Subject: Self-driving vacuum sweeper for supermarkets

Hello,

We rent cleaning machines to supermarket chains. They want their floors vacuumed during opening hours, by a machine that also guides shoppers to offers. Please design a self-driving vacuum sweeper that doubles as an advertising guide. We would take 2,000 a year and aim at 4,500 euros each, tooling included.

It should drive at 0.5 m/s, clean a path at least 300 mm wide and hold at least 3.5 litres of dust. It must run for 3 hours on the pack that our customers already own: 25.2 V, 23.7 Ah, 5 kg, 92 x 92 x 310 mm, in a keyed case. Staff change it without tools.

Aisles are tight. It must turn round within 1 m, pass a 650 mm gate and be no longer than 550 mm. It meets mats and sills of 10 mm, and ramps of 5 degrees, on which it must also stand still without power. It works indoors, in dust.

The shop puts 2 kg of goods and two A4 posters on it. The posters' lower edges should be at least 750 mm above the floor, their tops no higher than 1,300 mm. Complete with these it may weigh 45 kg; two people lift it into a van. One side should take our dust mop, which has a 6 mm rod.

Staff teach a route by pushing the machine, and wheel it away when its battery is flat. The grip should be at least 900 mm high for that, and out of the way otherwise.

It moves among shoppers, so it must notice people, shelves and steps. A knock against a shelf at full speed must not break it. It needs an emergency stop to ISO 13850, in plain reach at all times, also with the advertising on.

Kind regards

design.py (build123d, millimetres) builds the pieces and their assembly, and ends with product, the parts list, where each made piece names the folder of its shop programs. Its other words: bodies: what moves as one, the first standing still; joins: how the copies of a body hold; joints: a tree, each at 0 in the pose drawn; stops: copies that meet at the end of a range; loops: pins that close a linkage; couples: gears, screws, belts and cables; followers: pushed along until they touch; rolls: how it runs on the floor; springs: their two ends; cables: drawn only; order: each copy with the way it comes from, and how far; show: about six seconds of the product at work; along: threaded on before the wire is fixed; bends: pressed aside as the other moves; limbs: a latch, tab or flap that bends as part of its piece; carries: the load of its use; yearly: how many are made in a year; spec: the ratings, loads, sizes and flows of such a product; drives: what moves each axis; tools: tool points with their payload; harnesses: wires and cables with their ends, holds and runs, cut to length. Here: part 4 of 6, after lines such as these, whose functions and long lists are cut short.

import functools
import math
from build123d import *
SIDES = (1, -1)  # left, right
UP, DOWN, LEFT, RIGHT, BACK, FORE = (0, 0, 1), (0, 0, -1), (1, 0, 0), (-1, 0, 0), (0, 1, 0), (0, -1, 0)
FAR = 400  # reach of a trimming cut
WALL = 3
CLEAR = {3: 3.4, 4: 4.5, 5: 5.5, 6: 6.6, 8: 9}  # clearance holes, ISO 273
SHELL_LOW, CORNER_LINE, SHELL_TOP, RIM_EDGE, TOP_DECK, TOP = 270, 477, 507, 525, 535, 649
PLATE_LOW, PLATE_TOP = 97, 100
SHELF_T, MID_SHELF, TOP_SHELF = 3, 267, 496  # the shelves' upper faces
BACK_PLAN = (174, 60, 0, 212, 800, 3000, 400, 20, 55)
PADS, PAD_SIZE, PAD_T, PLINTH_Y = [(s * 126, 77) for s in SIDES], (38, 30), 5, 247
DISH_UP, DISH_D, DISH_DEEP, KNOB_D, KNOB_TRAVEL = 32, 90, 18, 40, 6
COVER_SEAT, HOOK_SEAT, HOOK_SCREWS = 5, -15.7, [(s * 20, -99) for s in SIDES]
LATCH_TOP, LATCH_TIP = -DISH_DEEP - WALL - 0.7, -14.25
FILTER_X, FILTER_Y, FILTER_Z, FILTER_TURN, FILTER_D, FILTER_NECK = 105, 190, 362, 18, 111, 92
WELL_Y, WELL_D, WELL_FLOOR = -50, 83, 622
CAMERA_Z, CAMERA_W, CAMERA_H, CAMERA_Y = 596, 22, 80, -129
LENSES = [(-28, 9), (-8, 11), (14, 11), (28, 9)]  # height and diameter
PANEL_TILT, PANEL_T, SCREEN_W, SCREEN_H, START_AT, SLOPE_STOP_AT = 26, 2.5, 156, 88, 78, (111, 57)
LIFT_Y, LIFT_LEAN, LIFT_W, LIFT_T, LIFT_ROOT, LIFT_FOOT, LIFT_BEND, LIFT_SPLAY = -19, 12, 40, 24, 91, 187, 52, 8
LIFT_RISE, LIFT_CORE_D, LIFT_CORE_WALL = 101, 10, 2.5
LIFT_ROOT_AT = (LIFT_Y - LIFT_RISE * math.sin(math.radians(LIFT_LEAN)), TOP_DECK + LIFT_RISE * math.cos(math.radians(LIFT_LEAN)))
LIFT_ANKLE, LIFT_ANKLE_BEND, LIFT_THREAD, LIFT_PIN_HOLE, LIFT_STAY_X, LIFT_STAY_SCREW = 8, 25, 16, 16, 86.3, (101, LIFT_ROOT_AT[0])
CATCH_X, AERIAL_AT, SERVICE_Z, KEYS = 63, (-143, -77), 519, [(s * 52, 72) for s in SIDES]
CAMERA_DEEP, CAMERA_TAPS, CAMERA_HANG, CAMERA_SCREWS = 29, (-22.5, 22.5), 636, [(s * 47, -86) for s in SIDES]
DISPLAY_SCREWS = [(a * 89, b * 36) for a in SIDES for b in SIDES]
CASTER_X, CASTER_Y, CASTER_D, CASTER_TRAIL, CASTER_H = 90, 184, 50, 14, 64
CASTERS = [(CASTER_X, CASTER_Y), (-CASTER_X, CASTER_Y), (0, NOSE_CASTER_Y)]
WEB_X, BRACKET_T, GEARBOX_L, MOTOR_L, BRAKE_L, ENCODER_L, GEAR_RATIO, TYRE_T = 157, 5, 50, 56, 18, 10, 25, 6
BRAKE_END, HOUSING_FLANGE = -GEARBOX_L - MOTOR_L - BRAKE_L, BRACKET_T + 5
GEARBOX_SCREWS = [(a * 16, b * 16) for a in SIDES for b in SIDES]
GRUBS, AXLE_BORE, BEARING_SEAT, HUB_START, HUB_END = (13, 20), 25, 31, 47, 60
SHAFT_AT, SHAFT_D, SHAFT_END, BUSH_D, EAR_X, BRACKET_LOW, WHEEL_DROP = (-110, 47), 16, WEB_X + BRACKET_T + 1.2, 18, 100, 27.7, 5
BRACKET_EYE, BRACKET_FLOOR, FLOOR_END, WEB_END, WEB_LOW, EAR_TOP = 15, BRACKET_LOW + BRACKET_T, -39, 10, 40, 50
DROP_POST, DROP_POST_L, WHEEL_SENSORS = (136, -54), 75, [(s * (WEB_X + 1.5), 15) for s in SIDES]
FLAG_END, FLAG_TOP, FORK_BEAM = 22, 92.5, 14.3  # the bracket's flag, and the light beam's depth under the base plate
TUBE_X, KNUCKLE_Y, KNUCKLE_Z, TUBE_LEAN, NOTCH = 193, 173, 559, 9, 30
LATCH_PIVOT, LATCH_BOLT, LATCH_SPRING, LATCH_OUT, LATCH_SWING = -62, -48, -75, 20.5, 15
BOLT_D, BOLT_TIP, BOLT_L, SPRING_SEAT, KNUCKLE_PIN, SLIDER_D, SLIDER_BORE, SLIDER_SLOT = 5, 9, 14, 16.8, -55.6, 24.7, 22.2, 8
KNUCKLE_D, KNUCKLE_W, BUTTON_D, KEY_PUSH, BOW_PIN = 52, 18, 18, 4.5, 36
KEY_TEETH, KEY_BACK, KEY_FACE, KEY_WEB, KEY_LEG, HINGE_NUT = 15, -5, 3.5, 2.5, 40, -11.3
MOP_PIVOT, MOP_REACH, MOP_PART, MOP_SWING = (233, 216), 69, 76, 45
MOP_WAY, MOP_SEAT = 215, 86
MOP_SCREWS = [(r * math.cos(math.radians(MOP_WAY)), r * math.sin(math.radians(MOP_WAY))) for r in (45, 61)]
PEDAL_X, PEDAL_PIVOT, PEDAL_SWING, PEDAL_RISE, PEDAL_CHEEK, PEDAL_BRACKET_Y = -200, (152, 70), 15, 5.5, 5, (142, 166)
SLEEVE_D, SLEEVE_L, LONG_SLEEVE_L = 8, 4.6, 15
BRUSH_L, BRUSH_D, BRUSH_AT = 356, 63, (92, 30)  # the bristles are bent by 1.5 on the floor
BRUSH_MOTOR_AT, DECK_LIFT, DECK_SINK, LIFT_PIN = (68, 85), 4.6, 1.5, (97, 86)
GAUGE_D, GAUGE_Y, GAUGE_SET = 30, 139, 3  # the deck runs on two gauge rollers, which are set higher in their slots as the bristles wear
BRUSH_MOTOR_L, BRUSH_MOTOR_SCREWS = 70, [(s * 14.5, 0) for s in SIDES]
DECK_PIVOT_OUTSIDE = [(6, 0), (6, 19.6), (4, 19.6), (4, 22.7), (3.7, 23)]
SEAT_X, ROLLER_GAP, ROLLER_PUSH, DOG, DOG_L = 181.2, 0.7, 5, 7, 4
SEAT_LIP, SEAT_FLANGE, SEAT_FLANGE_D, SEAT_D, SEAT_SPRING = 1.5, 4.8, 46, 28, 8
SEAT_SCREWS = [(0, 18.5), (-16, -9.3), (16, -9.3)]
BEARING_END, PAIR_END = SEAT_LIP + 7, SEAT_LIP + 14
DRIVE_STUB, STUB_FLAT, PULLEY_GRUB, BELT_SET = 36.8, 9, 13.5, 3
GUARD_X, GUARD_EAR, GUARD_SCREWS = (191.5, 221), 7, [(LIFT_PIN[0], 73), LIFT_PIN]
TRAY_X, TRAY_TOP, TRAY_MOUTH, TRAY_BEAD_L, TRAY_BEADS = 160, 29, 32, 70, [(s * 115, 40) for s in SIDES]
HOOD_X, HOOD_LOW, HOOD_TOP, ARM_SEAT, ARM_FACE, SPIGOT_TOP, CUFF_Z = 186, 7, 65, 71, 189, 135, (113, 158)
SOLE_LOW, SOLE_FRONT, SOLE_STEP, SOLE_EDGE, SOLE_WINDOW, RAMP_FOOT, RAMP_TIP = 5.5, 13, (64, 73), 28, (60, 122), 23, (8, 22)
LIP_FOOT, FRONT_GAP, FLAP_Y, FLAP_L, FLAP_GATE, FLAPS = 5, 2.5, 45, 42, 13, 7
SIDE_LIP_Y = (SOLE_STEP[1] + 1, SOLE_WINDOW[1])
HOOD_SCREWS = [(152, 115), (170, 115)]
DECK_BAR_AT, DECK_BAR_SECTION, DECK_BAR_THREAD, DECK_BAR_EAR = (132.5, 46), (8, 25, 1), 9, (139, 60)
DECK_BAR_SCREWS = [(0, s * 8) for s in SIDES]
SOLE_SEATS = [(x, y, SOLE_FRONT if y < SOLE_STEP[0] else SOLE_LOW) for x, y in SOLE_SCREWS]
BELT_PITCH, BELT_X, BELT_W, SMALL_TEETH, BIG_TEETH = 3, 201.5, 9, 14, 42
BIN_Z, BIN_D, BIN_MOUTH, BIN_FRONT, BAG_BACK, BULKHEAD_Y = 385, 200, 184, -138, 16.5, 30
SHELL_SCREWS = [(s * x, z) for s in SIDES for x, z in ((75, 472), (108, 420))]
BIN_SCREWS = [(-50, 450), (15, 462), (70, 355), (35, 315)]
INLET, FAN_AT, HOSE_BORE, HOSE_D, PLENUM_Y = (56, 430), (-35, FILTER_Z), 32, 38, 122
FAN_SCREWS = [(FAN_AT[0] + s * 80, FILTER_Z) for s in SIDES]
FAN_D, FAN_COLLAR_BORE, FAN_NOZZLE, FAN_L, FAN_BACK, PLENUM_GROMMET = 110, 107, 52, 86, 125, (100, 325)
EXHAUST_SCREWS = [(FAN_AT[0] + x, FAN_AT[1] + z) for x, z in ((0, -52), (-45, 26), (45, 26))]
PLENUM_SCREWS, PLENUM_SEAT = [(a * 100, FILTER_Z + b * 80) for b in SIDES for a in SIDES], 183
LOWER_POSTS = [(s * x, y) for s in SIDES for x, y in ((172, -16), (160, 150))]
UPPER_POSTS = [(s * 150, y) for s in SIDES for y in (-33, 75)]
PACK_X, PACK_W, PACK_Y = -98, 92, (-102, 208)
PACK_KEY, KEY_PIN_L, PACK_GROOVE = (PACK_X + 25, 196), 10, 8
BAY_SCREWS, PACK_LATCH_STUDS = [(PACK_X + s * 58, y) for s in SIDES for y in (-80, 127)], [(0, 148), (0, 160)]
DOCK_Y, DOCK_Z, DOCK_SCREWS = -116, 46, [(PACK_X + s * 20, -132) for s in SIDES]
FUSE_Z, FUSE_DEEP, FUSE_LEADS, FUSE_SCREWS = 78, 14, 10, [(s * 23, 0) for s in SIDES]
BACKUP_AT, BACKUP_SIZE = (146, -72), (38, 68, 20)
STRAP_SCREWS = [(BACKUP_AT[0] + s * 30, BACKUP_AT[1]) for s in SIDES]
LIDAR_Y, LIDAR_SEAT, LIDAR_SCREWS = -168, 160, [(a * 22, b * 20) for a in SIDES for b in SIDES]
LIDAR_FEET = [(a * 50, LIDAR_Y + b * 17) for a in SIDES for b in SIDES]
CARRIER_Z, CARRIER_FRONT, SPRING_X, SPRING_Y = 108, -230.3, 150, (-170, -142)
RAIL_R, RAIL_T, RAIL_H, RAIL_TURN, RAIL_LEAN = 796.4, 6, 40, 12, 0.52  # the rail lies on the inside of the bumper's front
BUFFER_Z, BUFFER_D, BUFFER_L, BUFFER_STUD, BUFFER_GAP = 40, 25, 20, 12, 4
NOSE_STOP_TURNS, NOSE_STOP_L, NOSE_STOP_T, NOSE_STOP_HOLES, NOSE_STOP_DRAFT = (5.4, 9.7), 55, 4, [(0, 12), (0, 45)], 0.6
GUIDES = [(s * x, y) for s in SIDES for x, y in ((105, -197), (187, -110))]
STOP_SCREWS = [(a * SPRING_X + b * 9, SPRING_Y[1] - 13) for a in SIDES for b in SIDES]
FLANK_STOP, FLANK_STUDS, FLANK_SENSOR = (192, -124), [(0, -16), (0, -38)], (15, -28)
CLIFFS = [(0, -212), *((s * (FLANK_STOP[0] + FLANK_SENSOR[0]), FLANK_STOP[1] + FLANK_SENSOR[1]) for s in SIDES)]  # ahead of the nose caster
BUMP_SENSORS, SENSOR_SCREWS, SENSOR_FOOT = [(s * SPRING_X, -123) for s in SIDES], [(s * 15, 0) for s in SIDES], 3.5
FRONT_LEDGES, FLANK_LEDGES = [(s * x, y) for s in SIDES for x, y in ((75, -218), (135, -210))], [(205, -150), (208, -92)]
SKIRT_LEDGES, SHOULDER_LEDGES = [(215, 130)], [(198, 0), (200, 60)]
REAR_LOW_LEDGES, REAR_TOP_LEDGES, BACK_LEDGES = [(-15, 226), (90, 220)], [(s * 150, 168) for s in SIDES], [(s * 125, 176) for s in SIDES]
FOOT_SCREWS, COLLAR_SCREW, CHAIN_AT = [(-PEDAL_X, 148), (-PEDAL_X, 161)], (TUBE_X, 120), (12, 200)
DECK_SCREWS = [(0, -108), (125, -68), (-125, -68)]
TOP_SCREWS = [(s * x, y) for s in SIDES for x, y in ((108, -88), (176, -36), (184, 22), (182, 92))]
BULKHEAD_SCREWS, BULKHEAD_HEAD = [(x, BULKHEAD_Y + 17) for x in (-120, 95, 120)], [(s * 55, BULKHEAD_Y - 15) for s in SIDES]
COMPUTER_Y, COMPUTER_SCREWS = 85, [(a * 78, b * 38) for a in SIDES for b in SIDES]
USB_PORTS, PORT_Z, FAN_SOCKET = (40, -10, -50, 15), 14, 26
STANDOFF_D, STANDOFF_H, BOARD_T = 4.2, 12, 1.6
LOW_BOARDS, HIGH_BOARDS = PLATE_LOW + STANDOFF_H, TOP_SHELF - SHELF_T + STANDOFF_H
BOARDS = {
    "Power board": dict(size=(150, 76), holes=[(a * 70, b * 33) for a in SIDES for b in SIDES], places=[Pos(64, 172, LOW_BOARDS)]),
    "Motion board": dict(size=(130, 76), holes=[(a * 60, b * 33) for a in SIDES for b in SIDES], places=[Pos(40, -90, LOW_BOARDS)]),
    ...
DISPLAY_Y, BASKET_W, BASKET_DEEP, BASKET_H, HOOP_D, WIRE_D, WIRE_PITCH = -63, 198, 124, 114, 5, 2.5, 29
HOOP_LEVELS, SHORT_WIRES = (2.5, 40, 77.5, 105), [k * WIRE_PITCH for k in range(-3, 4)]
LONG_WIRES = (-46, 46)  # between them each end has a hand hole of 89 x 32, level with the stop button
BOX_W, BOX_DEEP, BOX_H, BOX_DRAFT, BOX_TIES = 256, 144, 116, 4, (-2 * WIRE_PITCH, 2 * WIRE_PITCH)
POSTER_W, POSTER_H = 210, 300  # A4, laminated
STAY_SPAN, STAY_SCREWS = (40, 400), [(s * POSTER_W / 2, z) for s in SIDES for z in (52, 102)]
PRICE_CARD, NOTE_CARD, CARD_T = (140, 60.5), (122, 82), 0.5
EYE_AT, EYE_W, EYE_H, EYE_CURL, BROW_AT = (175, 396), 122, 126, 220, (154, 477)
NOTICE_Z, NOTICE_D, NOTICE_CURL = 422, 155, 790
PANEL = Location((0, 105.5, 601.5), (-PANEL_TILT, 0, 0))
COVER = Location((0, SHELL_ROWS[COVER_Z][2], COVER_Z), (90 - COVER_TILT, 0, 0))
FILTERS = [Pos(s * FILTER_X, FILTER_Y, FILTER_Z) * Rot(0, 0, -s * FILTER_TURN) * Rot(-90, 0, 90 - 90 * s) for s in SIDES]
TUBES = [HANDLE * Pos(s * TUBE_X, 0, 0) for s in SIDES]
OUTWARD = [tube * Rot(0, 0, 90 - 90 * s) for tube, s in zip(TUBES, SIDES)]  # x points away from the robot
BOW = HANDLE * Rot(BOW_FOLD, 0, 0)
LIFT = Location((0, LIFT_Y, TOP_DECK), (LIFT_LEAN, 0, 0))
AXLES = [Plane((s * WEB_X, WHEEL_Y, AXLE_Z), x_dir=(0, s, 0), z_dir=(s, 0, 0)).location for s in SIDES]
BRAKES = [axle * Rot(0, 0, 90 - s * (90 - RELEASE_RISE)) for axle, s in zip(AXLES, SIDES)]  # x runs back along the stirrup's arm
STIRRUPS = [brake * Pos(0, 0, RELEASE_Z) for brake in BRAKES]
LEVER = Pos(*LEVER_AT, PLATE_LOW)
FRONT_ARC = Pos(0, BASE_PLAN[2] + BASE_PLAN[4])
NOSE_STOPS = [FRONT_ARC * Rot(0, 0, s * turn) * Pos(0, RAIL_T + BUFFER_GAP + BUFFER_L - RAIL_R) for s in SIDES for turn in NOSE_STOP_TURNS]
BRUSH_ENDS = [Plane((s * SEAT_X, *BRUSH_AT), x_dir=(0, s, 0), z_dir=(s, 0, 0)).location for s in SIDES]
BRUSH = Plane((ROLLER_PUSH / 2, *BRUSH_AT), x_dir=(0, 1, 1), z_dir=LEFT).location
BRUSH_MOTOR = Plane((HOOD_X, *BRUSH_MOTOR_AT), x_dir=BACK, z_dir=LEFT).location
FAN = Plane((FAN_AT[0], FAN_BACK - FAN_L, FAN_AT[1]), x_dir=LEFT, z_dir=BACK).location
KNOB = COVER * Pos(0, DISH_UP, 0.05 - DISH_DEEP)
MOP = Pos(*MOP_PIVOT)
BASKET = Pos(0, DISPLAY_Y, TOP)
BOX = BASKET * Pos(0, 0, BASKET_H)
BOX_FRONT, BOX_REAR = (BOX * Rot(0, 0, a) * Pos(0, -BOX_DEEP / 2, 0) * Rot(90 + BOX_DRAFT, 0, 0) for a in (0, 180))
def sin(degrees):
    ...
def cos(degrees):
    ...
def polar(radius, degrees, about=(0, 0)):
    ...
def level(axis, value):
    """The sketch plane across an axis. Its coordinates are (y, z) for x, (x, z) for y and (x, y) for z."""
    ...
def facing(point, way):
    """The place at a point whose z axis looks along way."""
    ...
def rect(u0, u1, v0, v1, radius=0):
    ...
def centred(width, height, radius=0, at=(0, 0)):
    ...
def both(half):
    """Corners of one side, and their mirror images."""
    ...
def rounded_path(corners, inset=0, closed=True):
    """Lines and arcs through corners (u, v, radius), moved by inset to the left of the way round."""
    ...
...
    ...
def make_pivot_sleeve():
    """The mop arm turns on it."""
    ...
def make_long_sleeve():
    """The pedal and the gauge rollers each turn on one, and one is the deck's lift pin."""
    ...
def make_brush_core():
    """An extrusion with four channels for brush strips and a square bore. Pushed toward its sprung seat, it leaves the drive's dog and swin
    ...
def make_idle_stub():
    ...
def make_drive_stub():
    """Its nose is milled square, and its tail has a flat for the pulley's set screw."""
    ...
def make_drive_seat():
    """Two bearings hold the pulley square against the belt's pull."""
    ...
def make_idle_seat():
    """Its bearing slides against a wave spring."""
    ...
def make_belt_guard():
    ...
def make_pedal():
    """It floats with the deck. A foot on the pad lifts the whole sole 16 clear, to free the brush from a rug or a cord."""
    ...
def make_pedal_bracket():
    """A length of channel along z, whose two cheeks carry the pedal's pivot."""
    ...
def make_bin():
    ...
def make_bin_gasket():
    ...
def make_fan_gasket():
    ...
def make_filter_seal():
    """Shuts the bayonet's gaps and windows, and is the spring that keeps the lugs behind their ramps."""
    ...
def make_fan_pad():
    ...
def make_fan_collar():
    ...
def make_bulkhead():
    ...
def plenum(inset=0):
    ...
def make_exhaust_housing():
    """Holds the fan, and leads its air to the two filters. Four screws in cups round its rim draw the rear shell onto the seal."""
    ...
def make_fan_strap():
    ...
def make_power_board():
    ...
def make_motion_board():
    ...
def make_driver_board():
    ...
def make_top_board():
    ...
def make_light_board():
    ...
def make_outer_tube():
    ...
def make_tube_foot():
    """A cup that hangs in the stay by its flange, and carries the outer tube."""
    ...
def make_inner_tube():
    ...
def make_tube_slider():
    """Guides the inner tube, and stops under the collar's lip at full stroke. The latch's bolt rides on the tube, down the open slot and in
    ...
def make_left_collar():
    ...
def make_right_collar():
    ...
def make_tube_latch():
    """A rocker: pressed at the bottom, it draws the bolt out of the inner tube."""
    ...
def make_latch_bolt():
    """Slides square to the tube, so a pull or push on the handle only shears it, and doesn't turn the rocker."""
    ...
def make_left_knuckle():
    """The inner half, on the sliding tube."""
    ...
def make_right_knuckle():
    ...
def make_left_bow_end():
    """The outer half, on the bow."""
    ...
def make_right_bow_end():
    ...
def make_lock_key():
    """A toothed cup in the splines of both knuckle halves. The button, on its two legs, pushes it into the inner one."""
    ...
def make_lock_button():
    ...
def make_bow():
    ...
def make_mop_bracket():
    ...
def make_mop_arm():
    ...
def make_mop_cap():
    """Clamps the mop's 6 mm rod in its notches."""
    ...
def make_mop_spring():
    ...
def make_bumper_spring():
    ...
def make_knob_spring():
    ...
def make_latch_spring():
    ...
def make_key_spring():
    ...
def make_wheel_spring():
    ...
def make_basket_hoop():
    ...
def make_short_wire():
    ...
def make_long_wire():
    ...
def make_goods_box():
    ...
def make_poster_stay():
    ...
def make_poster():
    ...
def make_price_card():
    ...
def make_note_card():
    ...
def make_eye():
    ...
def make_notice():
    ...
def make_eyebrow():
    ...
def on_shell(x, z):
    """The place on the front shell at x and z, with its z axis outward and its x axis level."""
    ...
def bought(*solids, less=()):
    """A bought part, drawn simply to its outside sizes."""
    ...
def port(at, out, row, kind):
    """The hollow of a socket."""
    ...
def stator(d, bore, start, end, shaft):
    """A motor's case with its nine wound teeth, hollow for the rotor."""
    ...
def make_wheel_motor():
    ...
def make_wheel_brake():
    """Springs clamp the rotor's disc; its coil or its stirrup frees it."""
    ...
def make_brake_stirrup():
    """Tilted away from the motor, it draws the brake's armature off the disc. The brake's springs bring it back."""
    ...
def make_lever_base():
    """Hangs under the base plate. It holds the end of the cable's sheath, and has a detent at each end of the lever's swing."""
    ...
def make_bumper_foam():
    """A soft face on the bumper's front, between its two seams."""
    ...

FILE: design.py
def make_hose():
    path = [(BULKHEAD_Y + 3, INLET[1]), (BRUSH_AT[0], INLET[1], 40), (BRUSH_AT[0], CUFF_Z[1])]
    return bought(swept(level("x", INLET[0]) * rounded_path(path, closed=False), HOSE_D, HOSE_BORE - 0.2))


def make_hose_cuff():
    """The hose's lower end, which moves with the deck."""
    return bought(ring(HOSE_D, HOSE_BORE, *CUFF_Z, (INLET[0], BRUSH_AT[0])))


def make_tray_seal():
    return bought(block(-TRAY_X, TRAY_X, 26.5, 29.5, TRAY_MOUTH - 4, TRAY_MOUTH))


def make_hose_clip():
    return bought(ring(HOSE_D + 1.4, HOSE_D - 0.1, 0, 9), rod(7, -9, 9, (HOSE_D / 2 + 3.8, 4.5), "y"))


def make_dust_bag():
    def bag(inset):
        return turned([(0, BIN_FRONT + 4 + inset), (94 - inset, BIN_FRONT + 4 + inset, 14), (94 - inset, BAG_BACK - inset, 3), (0, BAG_BACK - inset)], (0, BIN_Z), "y")

    return bought(bag(0).cut(bag(0.8)), rod(40, BAG_BACK - 3, BAG_BACK + 1, INLET, "y"), less=[rod(HOSE_BORE - 1, 10, 25, INLET, "y")])


def make_fan():
    """Shroud, diffuser and motor; z runs back from the inlet."""
    shroud = turned([(19, 0), (FAN_D / 2, 0, 6), (FAN_D / 2, 45, 3), (30, 45), (30, 42), (53, 42), (53, 2, 4), (19, 2)])
    return bought(shroud, stator(70, 29, 30, FAN_L, 8), prism(centred(16, 12, at=(0, -FAN_SOCKET)), FAN_L, FAN_L + 10),
                  less=[port((0, -FAN_SOCKET, FAN_L + 10), UP, LEFT, "Mini-Fit 2x3"), *(rod(13, 40, 46, polar(44, a)) for a in range(0, 360, 30))])


def make_fan_impeller():
    blades = [Rot(0, 0, a) * prism([(17, 0), (44, 20), (43.5, 20.8), (16.5, 0.8)], 4, 18) for a in range(0, 360, 40)]
    return bought(rod(98, 17.5, 19), ring(98, 38, 3, 4.5), *blades, rod(8, 14, FAN_L - 1), rod(28, 35.2, FAN_L - 5.2))


def make_filter():
    r = FILTER_NECK / 2 - 1.5
    folds = [(x, -11 - 13 * (k % 2)) for k, x in enumerate(range(-44, 45, 4))]
    pleats = prism(folds + [(x, z - 2) for x, z in reversed(folds)], -r, r, "y")
    return bought(ring(2 * r, 2 * r - 8, -28, -10), common(pleats, rod(2 * r - 6, -28, -10)))


def make_exhaust_seal():
    return bought(common(plenum().cut(plenum(WALL)), back_skin(WALL - 1.1)), less=[back_skin(2 * WALL)])


def make_cover_seal():
    return bought(common(ring(BIN_MOUTH + 14, BIN_MOUTH + 2, -FAR, -100, (0, BIN_Z), "y"), shell_skin(WALL)), less=[shell_skin(WALL + 3)])


def make_battery():
    """A groove in its underside passes the key pin in the bay's mouth. Any other way up or round, the pack stops at that pin."""
    w, (front, rear), half = PACK_W / 2, PACK_Y, PACK_GROOVE / 2
    groove = Pos(PACK_KEY[0] - PACK_X, 0) * prism(both([(half + 3, front), (half, front + 10), (half, PACK_KEY[1] + 5)]), 0, PACK_GROOVE)
    grip = prism(centred(60, 26, 6, (0, w)), rear - 16, rear, "y").cut(block(-30, 30, rear - 5, rear, w, w + 13))
    return bought(prism(rect(-w, w, 0, PACK_W, 6), front, rear, "y"), less=[grip, groove, *(rod(5.2, front, front + 12, (s * 7, DOCK_Z), "y") for s in SIDES)])


def make_battery_dock():
    deep = PACK_Y[0] - DOCK_Y
    pins = [rod(5, deep, deep + 10, (s * 7, DOCK_Z), "y") for s in SIDES]
    return bought(prism(centred(46, 24, 3, (0, DOCK_Z)), 0, deep, "y"), prism(centred(24, 14, 2, (0, DOCK_Z)), -6, 0, "y"), *pins,
                  less=[rod(3, 0, 7, (s * 18, DOCK_Z), "y") for s in SIDES])


def make_fuse_holder():
    """Its two leads leave the face that looks away from the bracket."""
    return bought(prism(centred(54, 10, 4), 0, SENSOR_FOOT), prism(centred(36, 18, 2), 0, FUSE_DEEP), less=[rod(3.2, 0, SENSOR_FOOT, p) for p in FUSE_SCREWS])


def make_backup_battery():
    w, length, h = BACKUP_SIZE
    return bought(prism(rect(-w / 2, w / 2, 0, h, 6), -length / 2, length / 2, "y"))


def make_lidar():
    head = turned([(0, 46), (31, 46), (31, 64), (29.5, 65), (27, 95), (28, 96), (28, 101, 2), (0, 101)])
    return bought(prism(centred(60, 60, 6), 0, 47), head, less=[port((0, 30, 28), BACK, LEFT, "USB-C"), *(rod(3, 0, 7, p) for p in LIDAR_SCREWS)])


def make_camera():
    """Two infrared eyes, a projector and a colour eye; y runs back from the window."""
    lenses = [ring(d, d - 2.4, 3.4, 6, (0, z), "y") for z, d in LENSES]
    return bought(prism(centred(25, 88, 11), 5, CAMERA_DEEP, "y"), *lenses,
                  less=[port((0, CAMERA_DEEP, -37), BACK, LEFT, "USB-C"), *(rod(3, CAMERA_DEEP - 6, CAMERA_DEEP, (0, z), "y") for z in CAMERA_TAPS)])


def make_display():
    ears = [prism(centred(12, 10, 2, p), -10, -9) for p in DISPLAY_SCREWS]
    return bought(prism(centred(SCREEN_W, SCREEN_H, 1), -PANEL_T, 0), prism(centred(168, 96), -10, -PANEL_T), *ears, prism(centred(90, 50), -20, -10),
                  less=[port((-30, -12, -20), DOWN, LEFT, "USB-C"), *(rod(3.2, -11, -8, p) for p in DISPLAY_SCREWS)])


def make_computer():
    fins = [block(x - 1, x + 1, -45, 45, 24, 32) for x in range(-63, 64, 9)]
    ports = [*(port((x, -48, PORT_Z), FORE, LEFT, "USB-A") for x in USB_PORTS), port((70, 15, PORT_Z), LEFT, BACK, "JST VH 2"), port((-70, 15, PORT_Z), RIGHT, BACK, "JST PH 6"),
             rod(8.2, -70, -66, (-25, PORT_Z), "x")]
    return bought(prism(centred(170, 96, 3), 0, 2), prism(centred(140, 96, 3), 0, 24), *fins, less=[*ports, *(rod(CLEAR[4], 0, 2, p) for p in COMPUTER_SCREWS)])


def sensor_foot():
    return prism(centred(37, 8, 3), 0, SENSOR_FOOT).cut(*(rod(3.2, 0, SENSOR_FOOT, p) for p in SENSOR_SCREWS))


def make_cliff_sensor():
    return bought(sensor_foot(), prism(centred(22, 12), 0, 11), *(rod(7, 11, 13, (s * 6, 0)) for s in SIDES))


def make_bumper_sensor():
    z = CARRIER_Z - PLATE_TOP
    return bought(sensor_foot(), block(-7, 7, -5, 10, 0, 16), less=[block(-8, 8, -6, 7.5, z - 1.5, z + 3.5)])


def make_wheel_sensor():
    """A fork that straddles the drive bracket's flag, with an eye in each prong."""
    tip = FORK_BEAM + 2.5
    return bought(sensor_foot(), prism(centred(18, 6), 0, tip), less=[block(-5, 5, -4, 4, SENSOR_FOOT, tip), rod(1, -5.5, 5.5, (0, FORK_BEAM), "x")])


def make_suction_key():
    return bought(prism(centred(18, 14, 4), 0, 0.8), rod(5, 0, -4))


def make_service_socket():
    """A USB-C mouth at each end, a flange, and two barbs that snap behind the rim's wall."""
    barbs = prism(both([(6.4, -6), (7, -3.2)]), -1.5, 1.5, "y")
    return bought(prism(centred(18, 7, 1), -1, 0), prism(centred(12.8, 5.8, 1), -18, -1), barbs, less=[port((0, 0, 0), UP, LEFT, "USB-C"), port((0, 0, -18), DOWN, LEFT, "USB-C")])


def make_aerial():
    return bought(prism(centred(40, 16, 1), -1, 0), block(-2, 2, 2, 8, -4, -1))


def make_stop_switch():
    """Collar, bush and contact block; the panel's face is z = 0."""
    return bought(rod(60, 0, 1.5), rod(30, 1.5, 14), rod(22, -14, 0), prism(centred(15, 15), -48, -14), less=[rod(14.1, 2, 14)])


def make_stop_button():
    return bought(turned([(0, 6), (7, 6), (7, 18), (16, 18), (20, 22, 1), (20, 31, 4), (0, 33)]))


def make_start_switch():
    return bought(rod(27, 0, 13), rod(22, -14, 0), rod(18, -30, -14), less=[rod(21, 8, 13)])


def make_start_cap():
    return bought(turned([(0, 8), (10.4, 8), (10.4, 13.5, 1), (0, 14)]))


def make_main_switch():
    return bought(turned([(0, -28), (8, -28), (8, -12), (9.5, -12), (9.5, 0), (11.5, 0), (10.5, 2), (7.5, 2), (7, 1), (7, 3), (0, 3.5)]))


def make_wing_knob():
    wings = prism(both([(8, 2), (15, 6, 2), (14, 16, 3), (4, 14)]), -2.5, 2.5, "y")
    return bought(rod(20, 0, 8, draft=10), wings, less=[rod(5, 0, 11)])


def make_ground_chain():
    """A ball chain on an eyelet; z runs down to the floor."""
    drop = PLATE_LOW
    beads = [corner for k in range(18) for z in [drop - 5 * (18 - k)] for corner in ((0.5, z + 1), (2, z + 2.2), (2, z + 3.8), (0.5, z + 5))]
    return bought(prism(rect(-4.5, 12, -4.5, 4.5, 4), 0, 1), turned([(0, 0), (0.5, 0), *beads, (0, drop)], (9, 0)), less=[rod(4.3, 0, 1)])


def make_tie_mount():
    return bought(prism(centred(19, 19, 2), 0, 1.2), prism(centred(9, 9, 1), 0, 4), less=[prism(centred(*size), 1.2, 3) for size in ((10, 4), (4, 10))])


def make_left_basket_tie():
    """Drawn slantwise round a lift handle and the basket's lowest hoop, where they cross."""
    y, low = LIFT_W / 2, LIFT_RISE - LIFT_T / 2
    over_hoop = [(u, (TOP + HOOP_D - TOP_DECK - u * sin(LIFT_LEAN)) / cos(LIFT_LEAN), 3) for u in (y, -y / 2)]
    loop = [(-y, low + 1, 8), (0, low), (y, low + 1, 8), *over_hoop, (-y, low + LIFT_T - 1, 8)]
    slant = Pos(BASKET_W / 2 - 1, 0) * Rot(0, 0, 15)
    band = common(prism(loop, 80, 120, "x", inset=-1).cut(prism(loop, 80, 120, "x")), slant * block(-1.25, 1.25, -50, 50, 0, FAR))
    return bought(band, slant * block(-2.3, 2.3, -y - 4.5, -y - 1.2, low + 14, low + 19), slant * block(-1.25, 1.25, -y - 4, -y - 3, low - 18, low + 15))


def make_right_basket_tie():
    return mirrored(make_left_basket_tie())


def make_box_tie():
    loop = rect(-WIRE_D / 2, WIRE_D / 2, -WIRE_D, 2, WIRE_D / 2)[:2] + [(WIRE_D / 2, 2), (-WIRE_D / 2, 2)]
    return bought(prism(loop, -1.25, 1.25, "y", inset=-1), block(-2, 2, -2, 2, 2.5, 6), less=[prism(loop, -2, 2, "y")])


def make_pouch():
    rows = [(108, 70, 0), (116, 100, 60), (120, 6, 150)]
    return bought(lofted([(outline(centred(w, deep, 0.4 * deep)), z) for w, deep, z in rows], ruled=False))


# ---------------------------------------------------------------- Places

def seats(points, value, way):
    """Places on a face across way, for screws whose heads look that way."""
    axis = "xyz"[[abs(c) for c in way].index(1)]
    return [facing(level(axis, value).from_local_coords(p), way) for p in points]


def within(frames, places):
    return [frame * place for frame in frames for place in places]


CASTER_TOPS = [Pos(*at, CASTER_H + 4 * (at[0] == 0)) for at in CASTERS]
PULLEYS = [Plane((BELT_X + BELT_W, *BRUSH_MOTOR_AT), x_dir=FORE, z_dir=RIGHT).location, Plane((BELT_X, *BRUSH_AT), x_dir=BACK, z_dir=LEFT).location]
TURNS = [Rot(0, 0, 90 - 90 * s) for s in SIDES]  # a piece on the left, and the same piece turned round for the right
BRUSH_BEARINGS = [BRUSH_ENDS[0] * Pos(0, 0, SEAT_LIP), BRUSH_ENDS[0] * Pos(0, 0, BEARING_END), BRUSH_ENDS[1] * Pos(0, 0, SEAT_LIP)]
GAUGES = [facing((s * ARM_FACE, GAUGE_Y, GAUGE_D / 2), (s, 0, 0)) for s in SIDES]
DECK_PIVOTS = [facing((s * (SHAFT_END + 3), *SHAFT_AT), (s, 0, 0)) for s in SIDES]
SHAFT_BUSHES = [facing((s * x, *SHAFT_AT), (s * way, 0, 0)) for s in SIDES for x, way in ((WEB_X + BRACKET_T, 1), (EAR_X, -1))]
BUFFERS = within(NOSE_STOPS, [Location((0, 0, BUFFER_Z), (90 + NOSE_STOP_DRAFT, 0, 0))])
DROP_POSTS, DROP_END = on_both_sides([DROP_POST]), PLATE_LOW - DROP_POST_L

CLIFF_SEATS = [Plane((*at, PLATE_LOW - (3 if at[0] else 0)), x_dir=BACK if at[0] else LEFT, z_dir=DOWN).location for at in CLIFFS]
WHEEL_SENSOR_SEATS = [Plane((*at, PLATE_LOW), x_dir=(-s, 0, 0), z_dir=DOWN).location for s, at in zip(SIDES, WHEEL_SENSORS)]
SERVICE = Plane((0, BACK_PLAN[3], SERVICE_Z), x_dir=LEFT, z_dir=BACK).location
AERIAL = Pos(*AERIAL_AT, TOP_DECK - WALL)
MOP_CLAMP = MOP * Pos(MOP_REACH, 0, MOP_SEAT)
BAY_ROOF = Pos(PACK_X, 0, PLATE_TOP + PACK_W + 2.8)
FUSE = Plane((PACK_X, DOCK_Y - 2, PLATE_TOP + FUSE_Z), x_dir=LEFT, z_dir=FORE).location
STOP = Pos(0, WELL_Y, WELL_FLOOR)
SLOPE_STOP = PANEL * Pos(*SLOPE_STOP_AT)
START = PANEL * Pos(0, START_AT, 0)
MAIN_SWITCH = facing((0, 206, FILTER_Z), BACK)
LATCH_BACK = LATCH_TOP - WALL
COMPUTER = Pos(0, COMPUTER_Y, TOP_SHELF)
BAY_WALL = PACK_X + PACK_W / 2 + 2.5
TIE_SEATS = [  # the piece that carries tie mounts, its face, and their places on it
    ("Battery bay", BAY_WALL, LEFT, {"pack rear": (95, 178), "pack middle": (10, 176), "pack front": (-75, 172), "supply rear": (80, 145), "supply front": (-5, 145)}),
    ("Battery bay", BAY_ROOF.position.Z, UP, {"right bumper": (PACK_X, -83)}),
    ("Base plate", PLATE_LOW, DOWN, {"cliff drop": (96, -182), "cliff left": (44, -207), "cliff right": (-44, -207), "left flank": (155, -192), "right flank": (-155, -192),
                                     "wheels": (0, 12), "left wheel": (85, 18), "right wheel": (-85, 18)}),
    ("Exhaust housing", PLENUM_Y + WALL, BACK, {"plenum": (45, 325)}),
    ("Top shelf", TOP_SHELF, UP, {"loom": (99, 55), "stop rear": (128, 35), "stop front": (55, -55), "lidar": (70, -20), "aerial": (-128, 0),
                                  **{f"light {n} {end}": (s * 157, y) for n, s in enumerate(SIDES, 1) for end, y in (("rear", 115), ("front", 10))}}),
]
TIE_MOUNTS = {name: seats([at], value, way)[0] for _, value, way, places in TIE_SEATS for name, at in places.items()}

# Nuts, studs and standoffs that are pressed into sheet: the sheet, the kind, the places, the face on which they bear, and the way they point
PRESSED = [
    ("Base plate-1", "Stud M5x15", PLATE_STUDS + NOSE_STUDS + DROP_POSTS, PLATE_TOP, DOWN),
    ("Base plate-1", "Press nut M4", NUTS_UNDER_PLATE, PLATE_LOW, DOWN),
    ("Base plate-1", "Press nut M4", NUTS_ON_PLATE, PLATE_TOP, UP),
    ("Base plate-1", "Press nut M5", GUIDES, PLATE_LOW, DOWN),
    ("Base plate-1", "Standoff", [p for name in list(BOARDS)[:3] for p in board_holes(name)], PLATE_LOW, UP),
    ("Base plate-1", "Key pin", [PACK_KEY], PLATE_LOW, UP),
    ("Mid shelf-1", "Press nut M4", BULKHEAD_SCREWS + on_both_sides(SHOULDER_LEDGES), MID_SHELF - SHELF_T, DOWN),
    ("Mid shelf-1", "Press nut M4", REAR_TOP_LEDGES, MID_SHELF, UP),
    ("Top shelf-1", "Press nut M4", BACK_LEDGES + shifted(COMPUTER_SCREWS, (0, COMPUTER_Y)), TOP_SHELF - SHELF_T, DOWN),
    ("Top shelf-1", "Press nut M5", on_both_sides([COLLAR_SCREW]), TOP_SHELF - SHELF_T, DOWN),
    ("Top shelf-1", "Standoff", [p for name in list(BOARDS)[3:] for p in board_holes(name)], TOP_SHELF - SHELF_T, UP),
    ("Bulkhead-1", "Press nut M4", BULKHEAD_HEAD, BULKHEAD_TOP - 1, DOWN),
    ("Bumper carrier-1", "Press nut M4", FRONT_LEDGES + on_both_sides(FLANK_LEDGES), CARRIER_Z + 2, UP),
    ("Door plate-1", "Stud M3x10", shifted(PACK_LATCH_STUDS, (PACK_X, 0)), BAY_ROOF.position.Z, UP),
    *((f"Lift stay-{n}", "Press nut M5", on_both_sides([LIFT_STAY_SCREW])[n - 1:n], TOP_SHELF + 3, UP) for n in (1, 2)),
    *((f"Lift stay-{n}", "Pilot pin", [LIFT_ROOT_AT], s * (LIFT_STAY_X - 1.5), (s, 0, 0)) for n, s in enumerate(SIDES, 1)),
    ("Motor arm-1", "Press nut M5", GUARD_SCREWS, HOOD_X, RIGHT),
    ("Lift arm-1", "Press nut M5", [LIFT_PIN], -HOOD_X, LEFT),
]

# Screws and other small standard parts, by what they fasten.
# Those in axles, pulleys, motors, pivots and posts are set with medium threadlocker, which no join names
FASTENERS = {
    **{f"pressed {k}": (kind, seats(*place)) for k, (_, kind, *place) in enumerate(PRESSED)},
    "left gearbox": ("Cap screw M4x16", within(AXLES[:1], seats(GEARBOX_SCREWS, HOUSING_FLANGE, UP))),
    "right gearbox": ("Cap screw M4x16", within(AXLES[1:], seats(GEARBOX_SCREWS, HOUSING_FLANGE, UP))),
    "left axle": ("Set screw M4x5", within(AXLES[:1], seats([(0, z) for z in GRUBS], -8.5, FORE))),
    "right axle": ("Set screw M4x5", within(AXLES[1:], seats([(0, z) for z in GRUBS], -8.5, FORE))),
    "hubs": ("Screw M6x12", within(AXLES, [Pos(0, 0, HUB_END + 1.6)])),
    "under the plate": ("Lock nut M5", seats(PLATE_STUDS, PLATE_LOW - 3, DOWN)),
    "nose stops": ("Lock nut M5", seats(NOSE_STUDS, PLATE_LOW - NOSE_STOP_T, DOWN)),
    "buffers": ("Lock nut M6", within(BUFFERS, [facing((0, 0, -2.95), DOWN)])),
    "drop washers": ("Wide washer M5", seats(DROP_POSTS, DROP_END, DOWN)),
    "drop stops": ("Screw M5x12", seats(DROP_POSTS, DROP_END - 1.2, DOWN)),
    "caster locks": ("Thin nut M8", [Pos(*at, CASTER_H + 7) for at in CASTERS]),
    "caster heights": ("Thin nut M8", CASTER_TOPS[:2]),
    "lower posts": ("Screw M6x12", seats(LOWER_POSTS, PLATE_LOW, DOWN)),
    "mid shelf": ("Screw M6x12", seats(LOWER_POSTS, MID_SHELF, UP)),
    "upper posts": ("Screw M6x12", seats(UPPER_POSTS, MID_SHELF - SHELF_T, DOWN)),
    "top shelf": ("Screw M6x12", seats(UPPER_POSTS, TOP_SHELF, UP)),
    "floor sensors": ("Screw M3x6", within(CLIFF_SEATS + WHEEL_SENSOR_SEATS, seats(SENSOR_SCREWS, SENSOR_FOOT, UP))),
    "bumper sensors": ("Screw M3x6", seats([p for at in BUMP_SENSORS for p in shifted(SENSOR_SCREWS, at)], PLATE_TOP + SENSOR_FOOT, UP)),
    "chain": ("Screw M4x8", seats([CHAIN_AT], PLATE_LOW - 1, DOWN)),
    "bay": ("Screw M4x8", seats(BAY_SCREWS + STRAP_SCREWS, PLATE_TOP + 1.5, UP)),
    "brackets": ("Screw M4x8", seats(DOCK_SCREWS + LIDAR_FEET, PLATE_TOP + 2, UP)),
    "spring stops": ("Screw M4x8", seats(STOP_SCREWS, PLATE_TOP + 2, UP)),
    "left stay": ("Screw M4x8", seats(FOOT_SCREWS, PLATE_TOP + 2, UP)),
    "right stay": ("Screw M4x10", seats([(-x, y) for x, y in FOOT_SCREWS], PLATE_TOP + 2, UP)),
    "dock": ("Screw M3x6", seats([(PACK_X + s * 18, PLATE_TOP + DOCK_Z) for s in SIDES], DOCK_Y - 2, FORE)),
    "fuse holder": ("Screw M3x6", within([FUSE], seats(FUSE_SCREWS, SENSOR_FOOT, UP))),
    "pack latch": ("Lock nut M3", within([BAY_ROOF], seats(PACK_LATCH_STUDS, 5.5, UP))),
    "lidar": ("Screw M3x6", seats(shifted(LIDAR_SCREWS, (0, LIDAR_Y)), LIDAR_SEAT - 2, DOWN)),
    "low boards": ("Screw M3x6", seats([p for name in list(BOARDS)[:3] for p in board_holes(name)], LOW_BOARDS + BOARD_T, UP)),
    "high boards": ("Screw M3x6", seats([p for name in list(BOARDS)[3:] for p in board_holes(name)], HIGH_BOARDS + BOARD_T, UP)),
    "deck arms": ("Tapping screw 3.9x10", seats(on_both_sides(HOOD_SCREWS), ARM_SEAT + 3, UP)),
    "deck bar": ("Bar screw, thread lock", [seat for s in SIDES for seat in seats(shifted(DECK_BAR_SCREWS, DECK_BAR_AT), s * ARM_FACE, (s, 0, 0))]),
    "brush seats": ("Screw M3x8", within(BRUSH_ENDS, seats(SEAT_SCREWS, ARM_FACE - SEAT_X, UP))),
    "sole": ("Countersunk screw 2.9x9.5", [facing(p, DOWN) for p in SOLE_SEATS]),
    "brush motor": ("Screw M3x8", within([BRUSH_MOTOR], seats(BRUSH_MOTOR_SCREWS, ARM_FACE - HOOD_X, UP))),
    "pulleys": ("Set screw M3x4", [pulley * facing((0, -flat - 4, PULLEY_GRUB), FORE) for pulley, flat in zip(PULLEYS, (2, 3.5))]),
    "guard": ("Screw M5x12", seats(GUARD_SCREWS, GUARD_X[0] + 2, LEFT)),
    "lift pin": ("Screw M5x25", seats([LIFT_PIN], -ARM_FACE - LONG_SLEEVE_L, RIGHT)),
    "gauge washers": ("Washer M5", within(GAUGES, [Pos(0, 0, LONG_SLEEVE_L)])),
    "gauge screws": ("Screw M5x30", within(GAUGES, [Pos(0, 0, LONG_SLEEVE_L + 1)])),
    "gauge nuts": ("Lock nut M5", within(GAUGES, [facing((0, 0, HOOD_X - ARM_FACE), DOWN)])),
    "deck washers": ("Washer M5", within(DECK_PIVOTS, [Pos(0, 0, DECK_PIVOT_OUTSIDE[-1][1])])),
    "deck pivots": ("Screw M5x40", within(DECK_PIVOTS, [Pos(0, 0, DECK_PIVOT_OUTSIDE[-1][1] + 1)])),
    "pedal": ("Screw M5x25", seats([PEDAL_PIVOT], PEDAL_X + LONG_SLEEVE_L / 2 + PEDAL_CHEEK, LEFT)),
    "bumper": ("Screw M4x8", seats(FRONT_LEDGES + on_both_sides(FLANK_LEDGES), CARRIER_Z - WALL, DOWN)),
    "guide washers": ("Wide washer M5", seats(GUIDES, CARRIER_Z + 2.25, UP)),
    "guides": ("Screw M5x20", seats(GUIDES, CARRIER_Z + 3.45, UP)),
    "lidar deck": ("Tapping screw 3.9x13", seats(DECK_SCREWS, MID_SHELF, UP)),
    "skirts": ("Screw M4x8", seats(REAR_LOW_LEDGES + on_both_sides(SKIRT_LEDGES), PLATE_LOW - WALL, DOWN)),
    "shoulders": ("Screw M4x8", seats(on_both_sides(SHOULDER_LEDGES), MID_SHELF + WALL, UP)),
    "rear cover": ("Screw M4x8", seats(REAR_TOP_LEDGES, MID_SHELF - SHELF_T - WALL, DOWN)),
    "bulkhead": ("Screw M4x8", seats(BULKHEAD_SCREWS, MID_SHELF + 2, UP)),
    "bulkhead head": ("Screw M4x8", seats(BULKHEAD_HEAD, TOP_SHELF, UP)),
    "bin": ("Tapping screw 3.9x13", seats(BIN_SCREWS, BULKHEAD_Y + 2, BACK)),
    "exhaust": ("Tapping screw 3.9x13", seats(EXHAUST_SCREWS, BULKHEAD_Y + 2 + WALL, BACK)),
    "fan": ("Tapping screw 3.9x13", seats(FAN_SCREWS, FAN_BACK + 6, BACK)),
    "computer": ("Screw M4x8", seats(shifted(COMPUTER_SCREWS, (0, COMPUTER_Y)), TOP_SHELF + 2, UP)),
    "rear shell": ("Screw M4x8", seats(BACK_LEDGES, TOP_SHELF + WALL, UP)),
    "plenum": ("Tapping screw 3.9x13", seats(PLENUM_SCREWS, PLENUM_SEAT - WALL, FORE)),
    "collars": ("Screw M5x12", seats(on_both_sides([COLLAR_SCREW]), TOP_SHELF + 5, UP)),
    "hinge bolts": ("Screw M5x25", within(OUTWARD, seats([(0, 0)], KEY_FACE + WALL + 0.1, LEFT))),  # set for a running fit
    "hinge nuts": ("Lock nut M5", within(OUTWARD, [Plane((HINGE_NUT, 0, 0), x_dir=BACK, z_dir=RIGHT).location])),
    "lift stays": ("Screw M5x12", seats(on_both_sides([LIFT_STAY_SCREW]), TOP_SHELF - SHELF_T, DOWN)),
    "lift handles": ("Screw M6x16", seats(LIFT_FEET, TOP_SHELF - SHELF_T, DOWN)),
    "camera": ("Screw M3x6", seats([(0, CAMERA_Z + z) for z in CAMERA_TAPS], CAMERA_Y + CAMERA_DEEP + 1.5, BACK)),
    "camera bracket": ("Tapping screw 3.9x10", seats(CAMERA_SCREWS, CAMERA_HANG - 1.5, DOWN)),
    "display": ("Tapping screw 2.9x8", within([PANEL], seats(DISPLAY_SCREWS, -10, DOWN))),
    "top cover": ("Tapping screw 3.9x13", seats(TOP_SCREWS, TOP_SHELF - SHELF_T, DOWN)),
    "front shell": ("Tapping screw 3.9x13", seats(SHELL_SCREWS, BIN_FRONT - WALL, FORE)),
    "hook": ("Tapping screw 2.9x8", within([COVER], seats(HOOK_SCREWS, HOOK_SEAT - 1.5, DOWN))),
    "knob": ("Tapping screw 2.9x9.5", within([COVER], seats([(0, DISH_UP)], LATCH_BACK, DOWN))),
    "mop bracket": ("Screw M4x8", within([MOP], seats(MOP_SCREWS, PLATE_LOW - WALL, DOWN))),
    "mop washer": ("Wide washer M5", seats([MOP_PIVOT], MOP_PART - SLEEVE_L, DOWN)),
    "mop pivot": ("Screw M5x12", seats([MOP_PIVOT], MOP_PART - SLEEVE_L - 1.2, DOWN)),
    "poster stays": ("Screw M3x8", within([BOX_REAR], seats(STAY_SCREWS, 2, UP))),
    "poster nuts": ("Nut M3", within([BOX_REAR], seats(STAY_SCREWS, -2.15, DOWN))),
    "mop clamp": ("Screw M5x25", [MOP_CLAMP * facing((0, 0, -WALL), DOWN)]),
}


def fasteners(kind):
    return [place for name, places in FASTENERS.values() if name == kind for place in places]


def copies(places, piece):
    return [place * piece for place in places]


if __name__ == "__main__":
    assembly = Compound(children=[
        Location() * make_base_plate(),  # Base plate-1
        Location() * make_mid_shelf(),  # Mid shelf-1
        Location() * make_top_shelf(),  # Top shelf-1
        *copies(seats(LOWER_POSTS, PLATE_TOP, UP), make_lower_post()),  # Lower post
        *copies(seats(UPPER_POSTS, MID_SHELF, UP), make_upper_post()),  # Upper post
        *copies([Pos(*at, PLATE_LOW) * Rot(0, 180, 0) for at in CASTERS], make_caster_bracket()),  # Caster bracket
        Pos(0, LIDAR_Y, PLATE_TOP) * make_lidar_bracket(),  # Lidar bracket-1
        Pos(PACK_X, 0, PLATE_TOP) * make_battery_bay(),  # Battery bay-1
        BAY_ROOF * Pos(0, 0, 1.5) * make_pack_latch(),  # Pack latch-1
        BAY_ROOF * make_door_plate(),  # Door plate-1
        Pos(PACK_X, DOCK_Y, PLATE_TOP) * make_dock_bracket(),  # Dock bracket-1
        Pos(*BACKUP_AT, PLATE_TOP) * make_battery_strap(),  # Battery strap-1
        *copies([Pos(s * TUBE_X, 0, 0) for s in SIDES], make_tube_stay()),  # Tube stay
        Location() * make_camera_bracket(),  # Camera bracket-1
        Location() * make_bumper_carrier(),  # Bumper carrier-1
        FRONT_ARC * Location((0, -RAIL_R, BUFFER_Z), (-RAIL_LEAN, 0, 0)) * make_bumper_rail(),  # Bumper rail-1
        *copies(NOSE_STOPS, make_nose_stop()),  # Nose stop
        *copies(seats(GUIDES, PLATE_TOP, UP), make_guide_bush()),  # Guide bush
        *copies([Pos(s * SPRING_X, SPRING_Y[1] + 2, PLATE_TOP) for s in SIDES], make_spring_stop()),  # Spring stop
        *copies([Pos(*at) for at in on_both_sides([FLANK_STOP])], make_flank_stop()),  # Flank stop
        Location() * make_left_drive_bracket(),  # Left drive bracket-1
        Location() * make_right_drive_bracket(),  # Right drive bracket-1
        *copies(within([Pos(0, SHAFT_AT[0])], TURNS), make_shaft_hanger()),  # Shaft hanger
        facing((0, *SHAFT_AT), LEFT) * make_cross_shaft(),  # Cross shaft-1
        facing((0, *SHAFT_AT), LEFT) * make_shaft_spacer(),  # Shaft spacer-1
        *copies(AXLES, make_bearing_housing()),  # Bearing housing
        *copies(AXLES, make_axle()),  # Axle
        *copies(AXLES, make_wheel_hub()),  # Wheel hub
        *copies(AXLES, make_tyre()),  # Tyre
        *copies(AXLES, make_wheel_cap()),  # Wheel cap
        Location() * make_brush_hood(),  # Brush hood-1
        Location() * make_sole_plate(),  # Sole plate-1
        Location() * make_front_sole(),  # Front sole-1
        Plane((0, SOLE_WINDOW[1], SOLE_LOW), x_dir=BACK, z_dir=LEFT).location * make_rear_lip(),  # Rear lip-1
        *copies([Plane((s * (HOOD_X - LIP_FOOT), sum(SIDE_LIP_Y) / 2, SOLE_LOW), x_dir=(s, 0, 0), z_dir=(0, -s, 0)).location for s in SIDES], make_side_lip()),  # Side lip
        *copies([Plane(((k - FLAPS // 2) * (FLAP_L + FLAP_GATE), FLAP_Y, SOLE_FRONT), x_dir=BACK, z_dir=LEFT).location for k in range(FLAPS)], make_front_lip()),  # Front lip
        Location() * make_dirt_tray(),  # Dirt tray-1
        Location() * make_motor_arm(),  # Motor arm-1
        Location() * make_lift_arm(),  # Lift arm-1
        Plane((0, *DECK_BAR_AT), x_dir=BACK, z_dir=LEFT).location * make_deck_bar(),  # Deck bar-1
        *copies(DECK_PIVOTS, make_deck_pivot()),  # Deck pivot
        *copies(seats([MOP_PIVOT], MOP_PART, DOWN), make_pivot_sleeve()),  # Pivot sleeve
        *copies(GAUGES + seats([LIFT_PIN], -ARM_FACE, RIGHT) + seats([PEDAL_PIVOT], PEDAL_X - LONG_SLEEVE_L / 2, LEFT), make_long_sleeve()),  # Long sleeve
        BRUSH * make_brush_core(),  # Brush core-1
        BRUSH_ENDS[0] * make_drive_stub(),  # Drive stub-1
        BRUSH_ENDS[1] * make_idle_stub(),  # Idle stub-1
        BRUSH_ENDS[0] * make_drive_seat(),  # Drive seat-1
        BRUSH_ENDS[1] * make_idle_seat(),  # Idle seat-1
        Location() * make_belt_guard(),  # Belt guard-1
        Location() * make_pedal(),  # Pedal-1
        Plane((PEDAL_X, 0, 0), x_dir=RIGHT, z_dir=BACK).location * make_pedal_bracket(),  # Pedal bracket-1
        Location() * make_bin(),  # Bin-1
        *copies(seats([(0, BIN_Z)], BIN_FRONT, FORE), make_bin_gasket()),  # Bin gasket
        FAN * Pos(0, 0, -4) * make_fan_gasket(),  # Fan gasket-1
        FAN * Pos(0, 0, FAN_L) * make_fan_pad(),  # Fan pad-1
        FAN * make_fan_collar(),  # Fan collar-1
        Location() * make_bulkhead(),  # Bulkhead-1
        Location() * make_exhaust_housing(),  # Exhaust housing-1
        FAN * Pos(0, 0, FAN_L + 3) * make_fan_strap(),  # Fan strap-1
        *copies(BOARDS["Power board"]["places"], make_power_board()),  # Power board
        *copies(BOARDS["Motion board"]["places"], make_motion_board()),  # Motion board
        *copies(BOARDS["Driver board"]["places"], make_driver_board()),  # Driver board
        *copies(BOARDS["Top board"]["places"], make_top_board()),  # Top board
        *copies(BOARDS["Light board"]["places"], make_light_board()),  # Light board
        Location() * make_bumper_front(),  # Bumper front-1
        Location() * make_left_bumper(),  # Left bumper-1
        Location() * make_right_bumper(),  # Right bumper-1
        Location() * make_bumper_foam(),  # Bumper foam-1
        Location() * make_left_cover(),  # Left cover-1
        Location() * make_right_cover(),  # Right cover-1
        Location() * make_rear_cover(),  # Rear cover-1
        *copies([Location((x, PLINTH_Y, z), (-90, 0, 0)) for x, z in PADS], make_rest_pad()),  # Rest pad
        SERVICE * make_port_flap(),  # Port flap-1
        Location() * make_battery_door(),  # Battery door-1
        Location() * make_lidar_deck(),  # Lidar deck-1
        Location() * make_front_shell(),  # Front shell-1
        Location() * make_rear_shell(),  # Rear shell-1
        COVER * make_bin_cover(),  # Bin cover-1
        KNOB * make_bin_knob(),  # Bin knob-1
        COVER * make_bin_latch(),  # Bin latch-1
        COVER * Pos(0, 0, -DISH_DEEP - WALL - 1) * make_knob_seal(),  # Knob seal-1
        COVER * make_cover_hook(),  # Cover hook-1
        *copies(FILTERS, make_filter_cover()),  # Filter cover
        *copies(within(FILTERS, [Pos(0, 0, -6.2)]), make_filter_seal()),  # Filter seal
        Location() * make_left_light_guide(),  # Left light guide-1
        Location() * make_right_light_guide(),  # Right light guide-1
        Location() * make_rear_light_guide(),  # Rear light guide-1
        Location() * make_top_cover(),  # Top cover-1
        PANEL * make_display_panel(),  # Display panel-1
        Location() * make_camera_bezel(),  # Camera bezel-1
        Location() * make_camera_window(),  # Camera window-1
        *copies([Pos(s * CATCH_X, 0, TOP - 1.2) for s in SIDES], make_bow_catch()),  # Bow catch
        Pos(*AERIAL_AT, TOP_DECK - 1) * make_aerial_window(),  # Aerial window-1
        LIFT * make_left_lift_front(),  # Left lift front-1
        LIFT * make_left_lift_rear(),  # Left lift rear-1
        LIFT * make_right_lift_front(),  # Right lift front-1
        LIFT * make_right_lift_rear(),  # Right lift rear-1
        Location() * make_left_lift_core(),  # Left lift core-1
        Location() * make_right_lift_core(),  # Right lift core-1
        *copies(within([Pos(0, LIFT_ROOT_AT[0])], TURNS), make_lift_stay()),  # Lift stay
        *copies(OUTWARD, make_outer_tube()),  # Outer tube
        *copies(OUTWARD, make_tube_foot()),  # Tube foot
        *copies(OUTWARD, make_inner_tube()),  # Inner tube
        *copies(OUTWARD, make_tube_slider()),  # Tube slider
        TUBES[0] * make_left_collar(),  # Left collar-1
        TUBES[1] * make_right_collar(),  # Right collar-1
        *copies(OUTWARD, make_tube_latch()),  # Tube latch
        *copies(within(OUTWARD, [Plane((BOLT_TIP, 0, LATCH_BOLT), x_dir=DOWN, z_dir=LEFT).location]), make_latch_bolt()),  # Latch bolt
        TUBES[0] * make_left_knuckle(),  # Left knuckle-1
        TUBES[1] * make_right_knuckle(),  # Right knuckle-1
        BOW * Pos(TUBE_X, 0, 0) * make_left_bow_end(),  # Left bow end-1
        BOW * Pos(-TUBE_X, 0, 0) * make_right_bow_end(),  # Right bow end-1
        *copies(OUTWARD, make_lock_key()),  # Lock key
        *copies(OUTWARD, make_lock_button()),  # Lock button
        BOW * make_bow(),  # Bow-1
        MOP * make_mop_bracket(),  # Mop bracket-1
        MOP * make_mop_arm(),  # Mop arm-1
        MOP_CLAMP * make_mop_cap(),  # Mop cap-1
        MOP * Pos(0, 0, MOP_PART + 1.2) * make_mop_spring(),  # Mop spring-1
        *copies(seats([(s * SPRING_X, CARRIER_Z + 1) for s in SIDES], SPRING_Y[0], BACK), make_bumper_spring()),  # Bumper spring
        COVER * facing((0, -36, LATCH_BACK + 1.5), BACK) * make_knob_spring(),  # Knob spring-1
        *copies(within(OUTWARD, seats([(0, LATCH_SPRING)], SPRING_SEAT, LEFT)), make_latch_spring()),  # Latch spring
        *copies(within(OUTWARD, seats([(0, 0)], WALL - KNUCKLE_W, LEFT)), make_key_spring()),  # Key spring
        *copies(seats(DROP_POSTS, BRACKET_FLOOR, UP), make_wheel_spring()),  # Wheel spring
        *copies([BASKET * Pos(0, 0, z) for z in HOOP_LEVELS], make_basket_hoop()),  # Basket hoop
        *copies([BASKET * level("x", x).location for x in SHORT_WIRES], make_short_wire()),  # Short wire

        *copies([BASKET * level("y", y).location for y in LONG_WIRES], make_long_wire()),  # Long wire
        BOX * make_goods_box(),  # Goods box-1
        *copies([BOX_REAR * Pos(s * POSTER_W / 2, 0, 0) for s in SIDES], make_poster_stay()),  # Poster stay
        *copies([BOX_REAR * Pos(s * POSTER_W / 2, BOX_H + 1 + POSTER_H / 2, -1) for s in SIDES], make_poster()),  # Poster
        *copies([BOX_FRONT * Pos(-PRICE_CARD[0] / 2, BOX_H - (k + 0.5) * (PRICE_CARD[1] + 0.5), 0) for k in range(2)], make_price_card()),  # Price card
        BOX_FRONT * Pos(NOTE_CARD[0] / 2 + 2, BOX_H - 1 - NOTE_CARD[1] / 2, 0) * make_note_card(),  # Note card-1
        *copies([on_shell(s * EYE_AT[0], EYE_AT[1]) * Rot(0, 0, s * 6) for s in SIDES], make_eye()),  # Eye
        *copies([on_shell(s * BROW_AT[0], BROW_AT[1]) * Rot(0, 0, -s * 16) for s in SIDES], make_eyebrow()),  # Eyebrow
        on_shell(0, NOTICE_Z) * Rot(0, 0, 90) * make_notice(),  # Notice-1
        *copies(AXLES, make_wheel_motor()),  # Wheel motor
        *copies(BRAKES, make_wheel_brake()),  # Wheel brake
        *copies(STIRRUPS, make_brake_stirrup()),  # Brake stirrup
        LEVER * make_lever_base(),  # Lever base-1
